Machine shops that tap blind holes need to know two things about each hole: whether the thread is the right size, and how deep it is usable. Inspectors and machine operators now use a plug gauge for the first and a separate depth tool for the second, and the second often measures the drilled hole, not the thread. We want one pen-shaped hand gauge for M8 holes that makes the GO and NOT GO checks and shows the depth of usable thread while the GO check is made.

It is used at the machine, with oily fingers, among cutting fluid and small chips, many times a shift. The hole may face away from the light, so the reading must stay put while the gauge is taken out. The gauging threads wear. The customer's gauge room must be able to renew them and set the depth reading again.

This is a middle-priced tool. It may cost more than a plain plug gauge, but buyers will compare it with one. We make 1,500 a year. We are a small precision firm with sawing, turning, milling, sheet-metal work, welding, general grinding, heat treatment and surface finishing. Outside suppliers offer extrusions, castings, mouldings, springs, standard parts and special gauge work.

| Need | Target or limit |
|---|---|
| Thread checked | M8 × 1.25-6H, gauges to ISO 1502 |
| Usable thread depth | up to 40 mm |
| Depth reading | to 0.1 mm |
| Flat face available round the hole | 17 mm diameter |
| Turning torque without slip | 0.16 N m |
| Push from the gauge at any depth | 10 N at most |
| Held reading | stays under 25 N total axial force, set with 0.05 N m by finger and thumb |
| Storage slot | 230 × 22 × 32 mm |
| Mass | 170 g at most |

**Design reasoning**

**What a 40 mm hole asks for**

At 1.25 mm pitch, 40 mm of thread is 32 turns in and 32 out. The tool must therefore roll easily in the fingers, and whatever measures depth must follow the plug without attention. The loads are small: 0.16 N m of turning, a light push on the work, and knocks.

Lines on the plug's own shank, read at the mouth of the hole, would be cheapest, but nobody reads 0.1 mm there. Counting turns fails too, because 0.1 mm is only 29 degrees. I choose a sleeve round the plug that rests on the work and is pushed back into the handle as the plug goes in. It moves 1:1 with the depth. A sleeve sliding outside the handle would put the moving piece under the hand, so it slides inside.

I give it 46 mm of stroke. At rest the GO tip stands 2.6 mm proud, so that it starts easily. Of that, 0.6 mm is the lead before the first full crest, so the scale begins at 2 and ends at 48. Threads shallower than 2 mm can't be read.

**Building outward from the middle**

The centre is a steel spindle of 7.95 mm that runs through the handle and carries a plug at each end. The return spring goes round it, 9.0 mm inside and 10.4 outside, in an 11 mm recess in the sleeve. With 1.95 mm of wall the sleeve comes to 14.90 mm, or 14.94 plated, inside the 17 mm face.

The handle's length follows: 52 mm of guide, 4 mm for the sleeve's collar, 46 mm of stroke and 9 mm of cap spigot make 111 mm. The sleeve runs through the whole length of the guide at every reading. The collar stops on a shoulder at rest and on the cap's spigot at full stroke.

Sleeve and housing are 6061-T6 aluminium. The sleeve weighs about 25 g; in steel it would be about 73 g and take the gauge to nearly 200 g. Nickel under satin chrome, 20 µm in all, gives it a hard, low-glare skin. The bore is 14.99 mm after anodising, which leaves 0.05 mm of play.

The sleeve turns with the handle, so its tip rubs on the work. A screwed-in bushing of hardened 420 stainless steel, ground on its face, takes that wear.

The spring has 0.7 mm wire and 30 active coils on a 9.7 mm mean diameter: 81,500 × 0.7⁴ / (8 × 9.7³ × 30) = 0.089 N/mm. From 112 mm free it is fitted at 82 mm and pressed to 36 mm, so it pushes with 2.7 to 6.8 N. Solid length is about 22 mm.

**Reading a tenth**

Whole millimetres are read at the housing's tapered nose. For tenths, eleven vernier lines stand beside a window in the side, 2.1 mm apart, against 1 mm lines on the sleeve. Lines 1.1 mm apart would also work and need only 11 mm of length, but the handle has room for 21 mm, and wider spacing makes neighbouring lines easier to compare.

The step from vernier to scale causes parallax. I mill a flat that leaves 0.3 mm of wall at the window's edge, with lines 0.1 mm deep. The step is then 0.33 mm, and a look 10 degrees off square errs by 0.33 × tan 10° = 0.06 mm. A thinner edge would leave too little under the lines. A dog-point screw in a groove keeps the scale facing the window. The groove stays inside the housing throughout the stroke.

**Holding the reading**

A collet on the nose would grip evenly, but it would sit where the millimetres are read. I press a brass pad through the housing's top onto the sleeve, with an M4 × 0.5 screw in a steel seat. The pad closes in less than a third of a turn. If the pad touched the sleeve over its full 5.5 mm, then at 0.05 N m and friction of 0.15 the thread and pad together would have an arm of 0.607 mm, and the clamp force would be 50 / 0.607 = 82.4 N. Two rubbing faces would hold 2 × 0.15 × 82.4 = 24.7 N; with friction of 0.10 it would be 23 N. That is just short of 25 N, though the spring itself pushes with 6.8 N at most. So I bevel the pad to touch over only 3 mm: the arm falls to 0.607 − 0.15 × 2.5 / 4 = 0.513 mm and the hold rises to 2 × 0.15 × 50 / 0.513 = 29 N. With friction of 0.10 the arm is 0.368 mm and the hold 2 × 0.10 × 50 / 0.368 = 27 N. The screw's thread is greased, because a dry one at 0.15, with wet rubbing faces at 0.10, would have an arm of 0.476 mm and hold only 2 × 0.10 × 50 / 0.476 = 21 N. The load sits on a short line, so the sleeve is to be tested for dents, and the hold with cutting fluid on the sleeve, since 27 N leaves little to spare. Fluid can also wash the grease out, so the lock screw must change before release, to a thinner thread and a pad that doesn't turn with it. Hard fingers at 0.15 N m, with friction of 0.10, raise the clamp to about 410 N, a load that two M1.6 screws carry in 1.6 mm of aluminium thread: 205 N each on half the thread's cylinder, 4.0 mm², is 51 MPa of shear, against a strength of about 200 MPa. The thread is only one diameter long, but a longer screw would come too near the sleeve.

**Plugs that can be renewed**

Plug and spindle in one piece would mean scrapping the whole core for a worn thread. Screwed-in plugs could come loose when backed out of a tight hole. I use self-holding 1:50 tapers, 5.5 mm at the mouth. The shank is 0.012 mm larger there, which takes 0.6 mm of drive. In the front socket the pressure is 0.012/5.5 × 105,000 × (1 − 5.5²/7.95²) = 119 MPa. In the rear one, thinner under its thread, it is about 90 MPa, still enough for several newton metres. A nut on the gauge thread, pulling against a tube, draws a worn plug out.

A taper turns 0.01 mm of diameter into 0.5 mm of length, so every new plug needs a fresh zero. The spindle screws through the cap on M8 × 0.75, 1.5 mm each way. Two M4 set screws at right angles press it into a 24 mm guide, with a journal on each side of them so that it isn't cocked. At 375 N each and friction of 0.15, they and the guide wall hold 0.15 × (750 × 3.5 + 530 × 4) = 0.7 N m.

**Making 1,500**

Moulds and casting dies don't pay, but a simple extrusion die does: the housing needs under 200 m of hollow profile a year. Its four crowned sides give a better grip than a round tube. The guide is bored true before reaming, because the profile's hollow may wander. The other metal pieces are cut from bar, apart from the coiled spring. The cap and knob are knurled and anodised, and the spindle is ground from end to end. The plugs are O1 tool steel, hardened to about 62 HRC, and their flanks go to an outside thread grinder. Standard screws and the key are bought.

**Putting it together**

The bushing is screwed into the sleeve, and the sleeve goes in from the rear; the 14.8 mm flange passes the bore. The key follows. The lock is built up on its seat, its thread greased, and screwed down. Then come the spring and the cap with its spindle. Screwing in the GO end tends to loosen the cap, so its thread gets locking compound. The plugs are tapped home last. With the sleeve stood on a 10.62 mm master, the NOT GO end is turned until the scale reads 10.0, and the set screws are tightened.

**Check against the brief**

- Thread to ISO 1502: sizes are set for it, but to be tested on plugs back from the thread grinder. Until then they don't gauge.
- Depth 40 mm: met, scale to 48.
- Reading to 0.1 mm: met by the vernier when read squarely; a look 10 degrees off costs 0.06 mm. The long fifth lines carry no figures, so the user must count them. That stays open: figures must be cut beside them on the sleeve, and aren't in the model yet.
- Face of 17 mm: met, 14.94 mm.
- Torque 0.16 N m: met at set screws and tapers; the cap's locked thread is to be tested, and so is the grip of oily fingers on the handle.
- Push of 10 N: met, 6.8 N at most.
- Held reading of 25 N: not shown. The sums give 27 to 29 N with the lock's thread greased, but 21 N with it dry and the faces wet. The changed lock screw is to be drawn and its hold worked out, then to be tested with cutting fluid on the sleeve.
- Slot: met, 206 × 19 × 27.6 mm with the lock backed off.
- Mass: met, about 150 g (spindle 47, housing 33, sleeve 25, GO plug 16, cap 13, the rest 16).
- Renewable threads and a new zero: provided for, with the tube, nuts and master as service tools, which are still to be drawn; drawing a tight plug out is to be tested.
- Cost: not costed, and the outside grinding will weigh in it. It must be worked out before release and set beside the price of a plain plug gauge.

Other weak spots remain. The window is open, so life among chips is to be tested. A sleeve let go from full depth strikes its shoulder with 4.7 N × 0.046 m = 0.2 J, and the bushing's thread must survive that many times a shift, which only an endurance test can show. The guide and rear bore are cut in two chuckings and must run within 0.05 mm, since the collar has only 0.075 mm a side.

design.py (build123d, millimetres) builds the pieces and their assembly, and ends with product, the parts list, where each made piece names the folder of its shop programs. Its other words: bodies: what moves as one, the first standing still; joins: how the copies of a body hold; joints: a tree, each at 0 in the pose drawn; holds_by: the pair that keeps a setting, or hand, or load; stops: copies that meet at the end of a range; springs: their two ends; order: each copy with the way it comes from, and how far; show: about six seconds of the product at work; yearly: how many are made in a year; spec: the ratings, loads, sizes and flows of such a product.

FILE: design.py
"""Thread plug gauge M8 x 1.25-6H with a vernier depth sleeve and a lock."""
from math import cos, pi, radians, sin, sqrt, tan

from build123d import *


# Plugs: threads M8 x 1.25-6H with the nominal sizes of ISO 1502, shanks tapered 1:50
pitch, pitch_d_limit, lead_limit = 1.25, 0.0055, 0.005  # plus or minus: the hardened flanks go out to a thread grinder
go_d, go_pitch_d, go_thread_l = 8.012, 7.2, 17
go_l, go_neck_d, go_in = 70, 6, 15
nogo_d, nogo_pitch_d, nogo_thread_l = 7.6, 7.354, 10
nogo_l, nogo_in = 26, 11  # a short shank leaves the spindle solid under the set screws
root_d = 6.45
tip_d, centre_d, lead_l = 6.2, 2.3, pitch / 2
taper, socket_d, shank_out, shank_tight = 1 / 50, 5.5, 5, 0.012

# Housing: x runs from its nose toward the cap
housing_l, across, crown_r, corner_r = 111, 19, 20, 6
nose_d, neck_d, nose_cone_l, nose_l = 15.8, 18.4, 5.5, 7.5
bore_d, rear_bore_d, shoulder_x = 15, 16.1, 52
cap_thread_d, cap_thread_pitch = 17, 1  # six turns engage, as strong as the tube round them
window_x, window_z, window_l, window_w = 28, 1.4, 29.5, 3.4
flat_y, flat_l, flat_r = 7.8, 35, 1.5  # the window's edge is thin, against parallax
vernier_x, vernier_pitch, vernier_lines, vernier_l = 17, 2.1, 11, 2
line_depth, line_angle = 0.1, 60  # a fine V: cut bright through the anodising, filled black on the plated sleeve
foot_hole_d = 6
key_x, key_angle, key_d, key_l, dog_d, dog_l = 49, 135, 3, 3, 2, 1  # ISO 4028 M3, loaded in shear only

# Ribs, chamfers and reliefs
rib_pitch, rib_depth = 0.6, 0.25  # straight knurl DIN 82 RAA 0.6 on cap and knob
edge, undercut_w, undercut_depth = 0.3, 0.9, 0.2
fine_relief_l = 1.3
thread_under = 0.08  # room for the coats in the threads of cap and nose bushing

# Sleeve and nose bushing: x runs from the sleeve's front end
stroke, rest_reading, sleeve_out, sleeve_edge = 46, 2, 53, 0.15
sleeve_play, anodise_um, nickel_um, chrome_um = 0.05, 10, 19, 1  # the play is what is left after coating
sleeve_d = bore_d - sleeve_play - (anodise_um + 2 * (nickel_um + chrome_um)) / 1000
collar_d, collar_l = 15.9, 4
sleeve_l = sleeve_out + shoulder_x + collar_l
front_bore_d, front_bore_l, recess_d, recess_l, recess_lead = 11.2, 50, 11, 36, 0.5
steady_d = 8.4  # runs clear of the spindle, and takes a side load before the GO crests reach the bushing
groove_w, groove_floor = dog_d + 0.1, 6.5
scale_lines = 90  # they run on under the window
line_from, line_to, fifth_to = -14, 24, 32  # degrees above the window side
flange_d, flange_l, bushing_hole_d = 14.8, 1.6, 9
bushing_thread_d, bushing_pitch, bushing_l = 12, 0.75, 8.6  # the thread takes the blow of the sleeve's return
bushing_relief_d = 10.9

# Cap: x runs from its shoulder
cap_d, cap_ribbed_l, cap_l, cap_cone_d, cap_end_d = 18, 13, 20.5, 15, 12.8
cap_band_l = 1.5  # left plain, so that the shoulder seats all round
spigot_l = housing_l - shoulder_x - collar_l - stroke  # its face stops the sleeve
relief_d, relief_l, guide_d, guide_l = 15.6, 2, 8, 24
set_x, set_d, set_l = 7, 4, 5
set_angles = (0, -90)  # the second screw is underneath

# Spindle: x runs from its front end
spindle_d, spindle_l, spindle_thread_d, spindle_pitch = 7.95, 136, 8, 0.75  # the crests are ground too, to pass the guide
land_d, zero_range = 7, 1.5
journal_l = 2.5  # with a journal on each side of them, the set screws press the spindle parallel into the guide
socket_spare, socket_drill_d, drill_spare = 1.5, 5, 2  # room for the shanks to wedge home
wire_d, spring_d, spring_coils, spring_free = 0.7, 10.4, 30, 112

# Lock: z runs from the crown of the housing
seat_d, seat_w, seat_toe, seat_h = 22.2, 7.5, 0.3, 5.6
seat_top_d = seat_d - 2 * (seat_h - seat_toe)  # the ends slope at 45 degrees
pocket_d, seat_floor = 11, 1.2
boss_d, boss_h = 6, 4  # carries the lock's thread up inside the knob
seat_screw_d, seat_screw_l, seat_head_d, seat_head_h = 1.6, 3, 3.2, 1.3  # ISO 7045 M1.6
seat_screw_x, seat_bore_d, seat_hole_d = 8, 3.9, 1.8
seat_screw_z = 1.4  # the tip of the longest screw stays clear of the sleeve
knob_screw_d, knob_screw_l, knob_head_d, knob_head_h = 2, 3, 4, 1.6  # ISO 7045 M2
knob_d, knob_h, knob_top_d, knob_cone_h, knob_bore_d, knob_bore_h = 10.2, 5.9, 6.8, 1.9, 4.2, 1.4
knob_gap, hollow_d = 0.5, boss_d + 0.6  # the foot meets the sleeve well before the knob meets the seat
lock_d, lock_pitch, lock_gap = 4, 0.5, 0.1
foot_d, foot_h, lock_relief_d, lock_relief_h = 5.5, 1, 3.2, 0.9
pad_d, pad_bevel = 3, 0.3  # a short contact takes less of the turning torque, so the lock holds more
stub_d, stub_tight, stub_tap_l = 3.2, 0.08, 3.8

# Sizes and places that follow from these
large_d = socket_d + shank_tight + shank_out * taper
go_neck = [(go_thread_l, go_neck_d), (go_l - go_in - shank_out - 1, go_neck_d)]
cap_crest_d, bushing_crest_d = cap_thread_d - thread_under, bushing_thread_d - thread_under
axis_z = across / 2
go_x = -sleeve_out - flange_l - rest_reading - lead_l  # the reading counts from the first full crest
spindle_x = go_x + go_l - go_in
nogo_x = spindle_x + spindle_l - nogo_in + nogo_l
land_l = set_d + 2 * zero_range
land_x = housing_l + set_x - land_l / 2 - spindle_x
journal_x = land_x + land_l
spindle_thread_x = journal_x + journal_l + fine_relief_l
spring_l = recess_l + stroke
spring_x = housing_l - spigot_l - spring_l
foot_z = sleeve_d / 2 + lock_gap - across / 2
knob_z, hollow_h = seat_floor + knob_gap, boss_h - seat_floor
stub_h = knob_h - knob_bore_h - hollow_h
lock_shoulder_h = knob_z + hollow_h - foot_z
groove_x = sleeve_out + key_x - stroke / 2
groove_l = stroke + groove_w + 1
collar_x = sleeve_l - collar_l
bushing_seat_l = bushing_l - flange_l + 2 * bushing_pitch
cap_seat_l = spigot_l + 2 * cap_thread_pitch  # the thread runs out beyond the spigot, so the cap seats on its shoulder
line_w = 2 * line_depth * tan(radians(line_angle / 2))
first_line_x = sleeve_out - stroke


def half_section(*points):
    """The outline of a turned piece, from pairs of place on the axis and diameter."""
    with BuildSketch() as outline:
        Polygon(*[(along, d / 2) for along, d in points], align=None)
    return outline.sketch


def upright(*points):
    return Plane((0, 0, 0), x_dir=(0, 0, 1), z_dir=(0, -1, 0)) * half_section(*points)


def undercut(shoulder, d, way):
    """The outline of a relief groove that ends at a shoulder."""
    start, floor = shoulder + way * undercut_w, d - 2 * undercut_depth
    return [(start, d), (start, floor), (shoulder, floor)]


def point_l(d, angle=118):
    return d / 2 / tan(radians(angle / 2))


def saddle_drop(y):
    return crown_r - sqrt(crown_r**2 - y**2)


def radial(x, angle):
    """A place on the axis whose z points outward, at an angle above the window side."""
    return Location((x, 0, 0), (90 - angle, 0, 0))


def housing_section():
    with BuildSketch() as section:
        Circle(across)
        for turn in range(0, 360, 90):
            with Locations(Rot(Z=turn) * Pos(crown_r - across / 2, 0)):
                Circle(crown_r, mode=Mode.INTERSECT)
        fillet(section.vertices(), corner_r)
    return section.sketch


def rib_gaps(d):
    """The furrows of a straight knurl."""
    with BuildSketch() as furrows:
        with PolarLocations(d / 2, round(pi * d / rib_pitch)):
            RegularPolygon(rib_depth, 4)
    return furrows.sketch


def line_section():
    with BuildSketch() as section:
        Polygon((-line_w / 2, 0), (0, -line_depth), (line_w / 2, 0), (0, line_depth), align=None)
    return section.sketch


def make_housing():
    with BuildPart() as housing:
        extrude(Plane.YZ * housing_section(), housing_l)
        revolve(half_section(
            (0, bore_d), (0, nose_d), (nose_cone_l, neck_d), (nose_l, neck_d), (nose_l, neck_d + 4),
            (housing_l - 2, neck_d + 4), (housing_l, neck_d), (housing_l, cap_thread_d),
            (housing_l - cap_seat_l, cap_thread_d), (housing_l - cap_seat_l, rear_bore_d),
            (shoulder_x, rear_bore_d), (shoulder_x, bore_d)), Axis.X, mode=Mode.INTERSECT)
        # Vernier flat, window and lines
        with BuildSketch(Plane.XY):
            with Locations((window_x, -flat_y - 3)):
                RectangleRounded(flat_l, 6, flat_r)
        extrude(amount=across, both=True, mode=Mode.SUBTRACT)
        with BuildSketch(Plane.XZ):
            with Locations((window_x, window_z)):
                SlotOverall(window_l, window_w)
        extrude(amount=across, mode=Mode.SUBTRACT)
        with BuildSketch(Plane.XY.offset(window_z)):
            with Locations(*[(vernier_x + k * vernier_pitch, -flat_y) for k in range(vernier_lines)]):
                add(line_section())
        extrude(amount=-window_w / 2 - vernier_l, mode=Mode.SUBTRACT)
        # Holes for the lock screw, the seat screws and the key
        for x, angle, d in ((window_x, 90, foot_hole_d), (window_x - seat_screw_x, 90, seat_screw_d),
                            (window_x + seat_screw_x, 90, seat_screw_d), (key_x, -key_angle, key_d)):
            with BuildSketch(radial(x, angle)):
                Circle(d / 2)
            extrude(amount=across, mode=Mode.SUBTRACT)
    return housing.part


def scale_line(to):
    with BuildPart() as line:
        with BuildSketch(Plane.XY.rotated((-line_from, 0, 0))):
            with Locations((0, -sleeve_d / 2)):
                add(line_section())
        revolve(axis=-Axis.X, revolution_arc=to - line_from)
    return line.part


def make_sleeve():
    with BuildPart() as sleeve:
        revolve(half_section(
            (0, bushing_thread_d), (0, sleeve_d - 2 * sleeve_edge), (sleeve_edge, sleeve_d),
            *undercut(collar_x, sleeve_d, -1), (collar_x, collar_d),
            (sleeve_l - edge, collar_d), (sleeve_l, collar_d - 2 * edge), (sleeve_l, recess_d + 2 * recess_lead),
            (sleeve_l - recess_lead, recess_d), (sleeve_l - recess_l, recess_d), (sleeve_l - recess_l, steady_d),
            (front_bore_l + point_l(front_bore_d - steady_d), steady_d), (front_bore_l, front_bore_d),
            (bushing_seat_l, front_bore_d), (bushing_seat_l, bushing_thread_d)), Axis.X)
        # Key groove: it stays inside the housing over the whole stroke
        with BuildSketch(radial(groove_x, -key_angle) * Pos(Z=groove_floor)):
            SlotOverall(groove_l, groove_w)
        extrude(amount=2, mode=Mode.SUBTRACT)
        # Millimetre scale, every fifth line longer
        for fifth, to in ((False, line_to), (True, fifth_to)):
            with Locations(*[(first_line_x + k, 0, 0) for k in range(scale_lines)
                             if ((rest_reading + stroke - k) % 5 == 0) == fifth]):
                add(scale_line(to), mode=Mode.SUBTRACT)
    return sleeve.part


def make_nose_bushing():
    with BuildPart() as bushing:
        revolve(half_section(
            (0, bushing_hole_d), (0, flange_d - 0.4), (0.2, flange_d), (flange_l, flange_d), (flange_l, bushing_relief_d),
            (flange_l + fine_relief_l, bushing_relief_d), (flange_l + fine_relief_l, bushing_crest_d),
            (bushing_l - 0.5, bushing_crest_d), (bushing_l, bushing_crest_d - 1), (bushing_l, bushing_hole_d)), Axis.X)
    return bushing.part


def root_w(pitch_d):
    """The flat at the bottom of a 60 degree gauge thread."""
    return pitch / 2 - (pitch_d - root_d) * tan(radians(30))


def small_d(shank_in):
    return socket_d + shank_tight - shank_in * taper


def plug(d, pitch_d, thread_l, length, shank_in, neck=()):
    """A gauge plug with its tip at the origin and a centre hole in each end."""
    root, crest, half, end_d = root_d / 2, d / 2 + 0.05, root_w(pitch_d) / 2, small_d(shank_in)
    flare = (crest - root) * tan(radians(30))
    with BuildPart() as groove:
        with BuildLine():
            Helix(pitch, pitch, root, direction=(1, 0, 0))
        start = groove.pending_edges[0] @ 0
        with BuildSketch(Plane((0, 0, 0), x_dir=(1, 0, 0), z_dir=Vector(1, 0, 0).cross(start))):
            Polygon((-half, root), (half, root), (half + flare, crest), (-half - flare, crest), align=None)
        sweep(is_frenet=True)
    with BuildPart() as gauge:
        revolve(half_section(
            (point_l(centre_d, 60), 0), (0, centre_d), (0, tip_d), (lead_l, d), (thread_l - 1, d),
            *neck, (length - shank_in - shank_out, large_d), (length - edge, end_d + edge * taper),
            (length, end_d - 2 * edge), (length, centre_d), (length - point_l(centre_d, 60), 0)), Axis.X)
        for turn in range(-1, int(thread_l / pitch) + 2):
            with Locations((turn * pitch, 0, 0)):
                add(groove.part, mode=Mode.SUBTRACT)
    return gauge.part


def make_go_plug():
    return plug(go_d, go_pitch_d, go_thread_l, go_l, go_in, go_neck)


def make_not_go_plug():
    return plug(nogo_d, nogo_pitch_d, nogo_thread_l, nogo_l, nogo_in)


def socket(shank_in):
    bored, drilled = shank_in + socket_spare, shank_in + drill_spare
    return [(0, socket_d), (bored, socket_d - bored * taper), (bored, socket_drill_d), (drilled, socket_drill_d),
            (drilled + point_l(socket_drill_d), 0)]


def make_spindle():
    with BuildPart() as spindle:
        revolve(half_section(
            *socket(go_in)[::-1], (0, spindle_d - 2 * edge), (edge, spindle_d), (land_x, spindle_d), (land_x, land_d),
            (journal_x, land_d), (journal_x, spindle_d), (journal_x + journal_l, spindle_d), (journal_x + journal_l, land_d),
            (spindle_thread_x, land_d), (spindle_thread_x, spindle_d), (spindle_l - 0.5, spindle_d),
            (spindle_l, spindle_thread_d - 1), *[(spindle_l - x, d) for x, d in socket(nogo_in)]), Axis.X)
    return spindle.part


def make_spring():
    with BuildPart() as spring:
        with BuildSketch():
            Circle(spring_d / 2)
            Circle(spring_d / 2 - wire_d, mode=Mode.SUBTRACT)
        extrude(amount=spring_l)
    return spring.part


def make_cap():
    with BuildPart() as cap:
        revolve(half_section(
            (-spigot_l, guide_d), (-spigot_l, relief_d), (-spigot_l + 0.7, cap_crest_d), (-relief_l, cap_crest_d),
            (-relief_l, relief_d), (0, relief_d), (0, cap_d), (cap_ribbed_l - 0.5, cap_d), (cap_ribbed_l + 1, cap_cone_d),
            (cap_l - edge, cap_end_d), (cap_l, cap_end_d - 2 * edge), (cap_l, guide_d)), Axis.X)
        extrude(Plane.YZ.offset(cap_band_l) * rib_gaps(cap_d), cap_ribbed_l, mode=Mode.SUBTRACT)
        for angle in set_angles:
            with BuildSketch(radial(set_x, angle)):
                Circle(set_d / 2)
            extrude(amount=cap_d, mode=Mode.SUBTRACT)
    return cap.part


def make_lock_seat():
    with BuildPart() as seat:
        revolve(upright(
            (-1, lock_d), (-1, seat_d), (seat_toe, seat_d), (seat_h, seat_top_d), (seat_h, pocket_d),
            (seat_floor, pocket_d), (seat_floor, boss_d), (boss_h, boss_d), (boss_h, lock_d)), Axis.Z)
        Box(2 * seat_d, seat_w, 4 * seat_h, mode=Mode.INTERSECT)
        with Locations((0, 0, -crown_r)):
            Cylinder(crown_r, 2 * seat_d, rotation=(0, 90, 0), mode=Mode.SUBTRACT)
        with Locations((-seat_screw_x, 0, seat_h), (seat_screw_x, 0, seat_h)):
            CounterBoreHole(seat_hole_d / 2, seat_bore_d / 2, seat_h - seat_screw_z)
    return seat.part


def make_lock_screw():
    top, d, drilled = lock_shoulder_h + stub_h, stub_d + stub_tight, knob_screw_d - 0.4
    # Its foot is the pressure pad, and is too wide to pass the seat's thread
    with BuildPart() as screw:
        revolve(upright(
            (0, 0), (0, pad_d), (pad_bevel, foot_d), (foot_h, foot_d),
            (foot_h, lock_relief_d), (foot_h + lock_relief_h, lock_relief_d),
            (foot_h + lock_relief_h, lock_d), (lock_shoulder_h - edge, lock_d), (lock_shoulder_h, d),
            (top - edge, d), (top, d - edge), (top, knob_screw_d), (top - stub_tap_l, knob_screw_d),
            (top - stub_tap_l, drilled), (top - stub_tap_l - 1, drilled), (top - stub_tap_l - 1 - point_l(drilled), 0)), Axis.Z)
    return screw.part


def make_knob():
    with BuildPart() as knob:
        revolve(upright(
            (0, hollow_d), (0, knob_d), (knob_h - knob_cone_h, knob_d), (knob_h, knob_top_d), (knob_h, knob_bore_d),
            (knob_h - knob_bore_h, knob_bore_d), (knob_h - knob_bore_h, stub_d), (hollow_h, stub_d),
            (hollow_h, hollow_d)), Axis.Z)
        extrude(rib_gaps(knob_d), knob_h, mode=Mode.SUBTRACT)
    return knob.part


def pan_screw(d, length, head_d, head_h):
    with BuildPart() as screw:
        Cylinder(head_d / 2, head_h, align=(Align.CENTER, Align.CENTER, Align.MIN))
        fillet(screw.edges().sort_by(Axis.Z)[-1], head_h / 2)
        Cylinder(d / 2, length, align=(Align.CENTER, Align.CENTER, Align.MAX))
        with BuildSketch(Plane.XY.offset(head_h)):
            Rectangle(d, d / 4)
            Rectangle(d / 4, d)
        extrude(amount=-d / 2, mode=Mode.SUBTRACT)
    return screw.part


def socket_screw(d, length, tip, key):
    with BuildPart() as screw:
        revolve(upright((0, 0), (0, d), *tip, (-length, 0)), Axis.Z)
        with BuildSketch():
            RegularPolygon(key / 2, 6, major_radius=False)
        extrude(amount=-0.4 * d, mode=Mode.SUBTRACT)
    return screw.part


def make_seat_screw():
    return pan_screw(seat_screw_d, seat_screw_l, seat_head_d, seat_head_h)


def make_knob_screw():
    return pan_screw(knob_screw_d, knob_screw_l, knob_head_d, knob_head_h)


def make_set_screw():
    return socket_screw(set_d, set_l, [(0.48 - set_l, set_d), (-set_l, 3.1)], 2)


def make_guide_key():
    return socket_screw(key_d, key_l, [(dog_l - key_l, key_d), (dog_l - key_l, dog_d), (-key_l, dog_d)], 1.5)


if __name__ == "__main__":
    axis, top = Location((0, 0, axis_z)), Location((window_x, 0, across))
    seat_screw, set_screw = make_seat_screw(), make_set_screw()
    assembly = Compound(children=[
        axis * make_housing(),  # Housing-1
        axis * Pos(-sleeve_out) * make_sleeve(),  # Sleeve-1
        axis * Pos(-sleeve_out - flange_l) * make_nose_bushing(),  # Nose bushing-1
        axis * radial(key_x, -key_angle) * Pos(Z=groove_floor + 0.2 + key_l) * make_guide_key(),  # Guide key-1
        axis * Location((spring_x, 0, 0), (0, 90, 0)) * make_spring(),  # Spring-1
        axis * Pos(housing_l) * make_cap(),  # Cap-1
        *[axis * radial(housing_l + set_x, a) * Pos(Z=land_d / 2 + set_l) * set_screw for a in set_angles],  # Set screw
        axis * Pos(spindle_x) * make_spindle(),  # Spindle-1
        axis * Pos(go_x) * make_go_plug(),  # GO plug-1
        axis * Location((nogo_x, 0, 0), (0, 0, 180)) * make_not_go_plug(),  # NOT GO plug-1
        top * make_lock_seat(),  # Lock seat-1
        *[top * Pos(x, 0, seat_screw_z) * seat_screw for x in (-seat_screw_x, seat_screw_x)],  # Seat screw
        top * Pos(Z=foot_z) * make_lock_screw(),  # Lock screw-1
        top * Pos(Z=knob_z) * make_knob(),  # Knob-1
        top * Pos(Z=knob_z + knob_h - knob_bore_h) * make_knob_screw(),  # Knob screw-1
    ])

locked = -360 * (lock_gap + (bore_d - sleeve_d) / 2) / lock_pitch  # the sleeve is pressed onto the bottom of the bore
backed_off = 360 * (-saddle_drop(foot_d / 2) - foot_z - foot_h) / lock_pitch
zero_turn = 360 * zero_range / spindle_pitch


def thread(male, d, lead, start, end, along=0):
    return {"male": male, "d": d, "pitch": lead, "from": [start * (k == along) for k in range(3)],
            "to": [end * (k == along) for k in range(3)]}


product = {
    "name": "Thread plug gauge with vernier depth sleeve",
    "yearly": 1500,
    "pieces": {
        "Housing": {"folder": "housing", "material": "aluminium 6061-T6", "finish": "black anodise",
                    "threads": [thread(False, cap_thread_d, cap_thread_pitch, housing_l - cap_seat_l, housing_l)]},
        "Sleeve": {"folder": "sleeve", "material": "aluminium 6061-T6", "finish": "satin chrome",
                   "threads": [thread(False, bushing_thread_d, bushing_pitch, 0, bushing_seat_l)]},
        "Nose bushing": {"folder": "nose_bushing", "material": "stainless steel 420", "finish": "stainless steel",
                         "threads": [thread(True, bushing_thread_d, bushing_pitch, flange_l + fine_relief_l, bushing_l)]},
        "Spindle": {"folder": "spindle", "material": "alloy steel 42CrMo4", "finish": "blackened steel",
                    "threads": [thread(True, spindle_thread_d, spindle_pitch, spindle_thread_x, spindle_l)]},
        "GO plug": {"folder": "go_plug", "material": "tool steel O1", "finish": "steel"},
        "NOT GO plug": {"folder": "not_go_plug", "material": "tool steel O1", "finish": "steel"},
        "Spring": {"folder": "spring", "material": "spring steel", "finish": "steel"},
        "Cap": {"folder": "cap", "material": "aluminium 6061-T6", "finish": "black anodise",
                "threads": [thread(True, cap_thread_d, cap_thread_pitch, -spigot_l, -relief_l),
                            thread(False, spindle_thread_d, spindle_pitch, guide_l - spigot_l, cap_l)]},
        "Lock seat": {"folder": "lock_seat", "material": "alloy steel 42CrMo4", "finish": "blackened steel",
                      "threads": [thread(False, lock_d, lock_pitch, 0, boss_h, 2)]},
        "Lock screw": {"folder": "lock_screw", "material": "brass C360", "finish": "brass",
                       "threads": [thread(True, lock_d, lock_pitch, foot_h + lock_relief_h, lock_shoulder_h, 2)]},
        "Knob": {"folder": "knob", "material": "aluminium 6061-T6", "finish": "black anodise"},
        "Seat screw": {"bought": "ISO7045 M1.6x3", "finish": "stainless steel"},
        "Knob screw": {"bought": "ISO7045 M2x3", "finish": "stainless steel"},
        "Set screw": {"bought": "ISO4026 M4x5", "finish": "blackened steel"},
        "Guide key": {"bought": "dog-point set screw ISO 4028 M3x3", "material": "steel", "finish": "blackened steel",
                      "grams": 0.1, "threads": [thread(True, key_d, 0.5, 0, dog_l - key_l, 2)]},
    },
    "bodies": {"handle": ["Housing-1"], "sleeve": ["Sleeve-1", "Nose bushing-1"],
               "spindle": ["Spindle-1", "GO plug-1", "NOT GO plug-1"],
               "knob": ["Lock screw-1", "Knob-1", "Knob screw-1"]},

    "joins": [["Lock screw-1", "Knob-1", "press"],  # on a straight knurl
              # Self-holding tapers, tapped home. They need no drift hole: a nut on the gauge thread (slit, for NOT GO),
              # tightened against a tube that stands on the handle, draws a worn plug out
              ["GO plug-1", "Spindle-1", "press"], ["NOT GO plug-1", "Spindle-1", "press"],
              # Screwed in on a dry, pre-applied thread lock, which can't run into the slide and can be undone
              ["Nose bushing-1", "Sleeve-1", "glue"],
              ["Cap-1", "Housing-1", "glue"], ["Guide key-1", "Housing-1", "glue"], ["Knob screw-1", "Lock screw-1", "glue"],
              ["Seat screw-1", "Housing-1", "glue"], ["Seat screw-2", "Housing-1", "glue"]],

    "joints": [
        # The work pushes the sleeve in and the spring returns it; it stays only while the lock is tight
        {"name": "depth", "type": "slide", "on": "handle", "moves": "sleeve", "at": [0, 0, axis_z],
         "axis": [1, 0, 0], "range": [0, stroke], "holds_by": ["Lock screw-1", "Sleeve-1"]},
        {"name": "lock", "type": "screw", "on": "handle", "moves": "knob", "at": [window_x, 0, across],
         "axis": [0, 0, 1], "pitch": lock_pitch, "range": [locked, backed_off]},
        # Both set screws hold this setting; they are slackened, and the NOT GO plug is the grip to turn it by
        {"name": "zero", "type": "screw", "on": "handle", "moves": "spindle", "at": [housing_l, 0, axis_z],
         "axis": [1, 0, 0], "pitch": spindle_pitch, "range": [-zero_turn, zero_turn],
         "holds_by": ["Set screw-1", "Spindle-1"]},
    ],
    "stops": [{"joint": "depth", "at": 0, "between": ["Sleeve-1", "Housing-1"]},
              {"joint": "depth", "at": stroke, "between": ["Sleeve-1", "Cap-1"]},
              {"joint": "lock", "at": locked, "between": ["Lock screw-1", "Sleeve-1"]},
              {"joint": "lock", "at": backed_off, "between": ["Lock screw-1", "Lock seat-1"]},
              *[{"joint": "zero", "at": at, "between": ["Spindle-1", "Set screw-1"]} for at in (-zero_turn, zero_turn)]],
    "springs": [{"copy": "Spring-1", "from": ["sleeve", [spring_x, 0, axis_z]],
                 "to": ["handle", [spring_x + spring_l, 0, axis_z]]}],
    "order": [
        {"put": ["Housing-1"]},
        {"group": "slide", "steps": [{"put": ["Sleeve-1"]}, {"put": ["Nose bushing-1"], "from": [-1, 0, 0], "travel": 10}]},
        {"put": ["@slide"], "from": [1, 0, 0], "travel": 170},
        {"put": ["Guide key-1"], "from": [0, -cos(radians(key_angle)), -sin(radians(key_angle))], "travel": 6},
        {"group": "lock", "steps": [{"put": ["Lock seat-1"]},
                                    {"put": ["Lock screw-1"], "from": [0, 0, -1], "travel": 8},
                                    {"put": ["Knob-1"], "from": [0, 0, 1], "travel": 8},
                                    {"put": ["Knob screw-1"], "from": [0, 0, 1], "travel": 8}]},
        {"put": ["@lock"], "from": [0, 0, 1], "travel": 6},
        {"put": ["Seat screw-1", "Seat screw-2"], "from": [0, 0, 1], "travel": 10},
        {"put": ["Spring-1"], "from": [1, 0, 0], "travel": 95},
        # The set screws are only started here, and tightened last, once zero is set on a master
        {"group": "core", "steps": [{"put": ["Cap-1"]}, {"put": ["Spindle-1"], "from": [-1, 0, 0], "travel": 35},
                                    {"put": ["Set screw-1"], "from": [0, -1, 0], "travel": 8},
                                    {"put": ["Set screw-2"], "from": [0, 0, -1], "travel": 8}]},
        {"put": ["@core"], "from": [1, 0, 0], "travel": 120},
        {"put": ["GO plug-1"], "from": [-1, 0, 0], "travel": 75},
        {"put": ["NOT GO plug-1"], "from": [1, 0, 0], "travel": 20},
    ],
    "spec": {"size": [206, across, None], "grams": 150, "mates": [["GO plug-1", "M8"]],
             "loads": [{"joint": "lock", "newton_metres": 0.15}, {"joint": "zero", "newton_metres": 0.16}]},
    "show": [{"move": {"depth": 40}, "seconds": 2.5}, {"move": {"lock": locked}, "seconds": 1},
             {"move": {"lock": 180}, "seconds": 1.5}, {"move": {"depth": 0}, "seconds": 0.8},
             {"move": {"lock": 0}, "seconds": 0.5}],
}
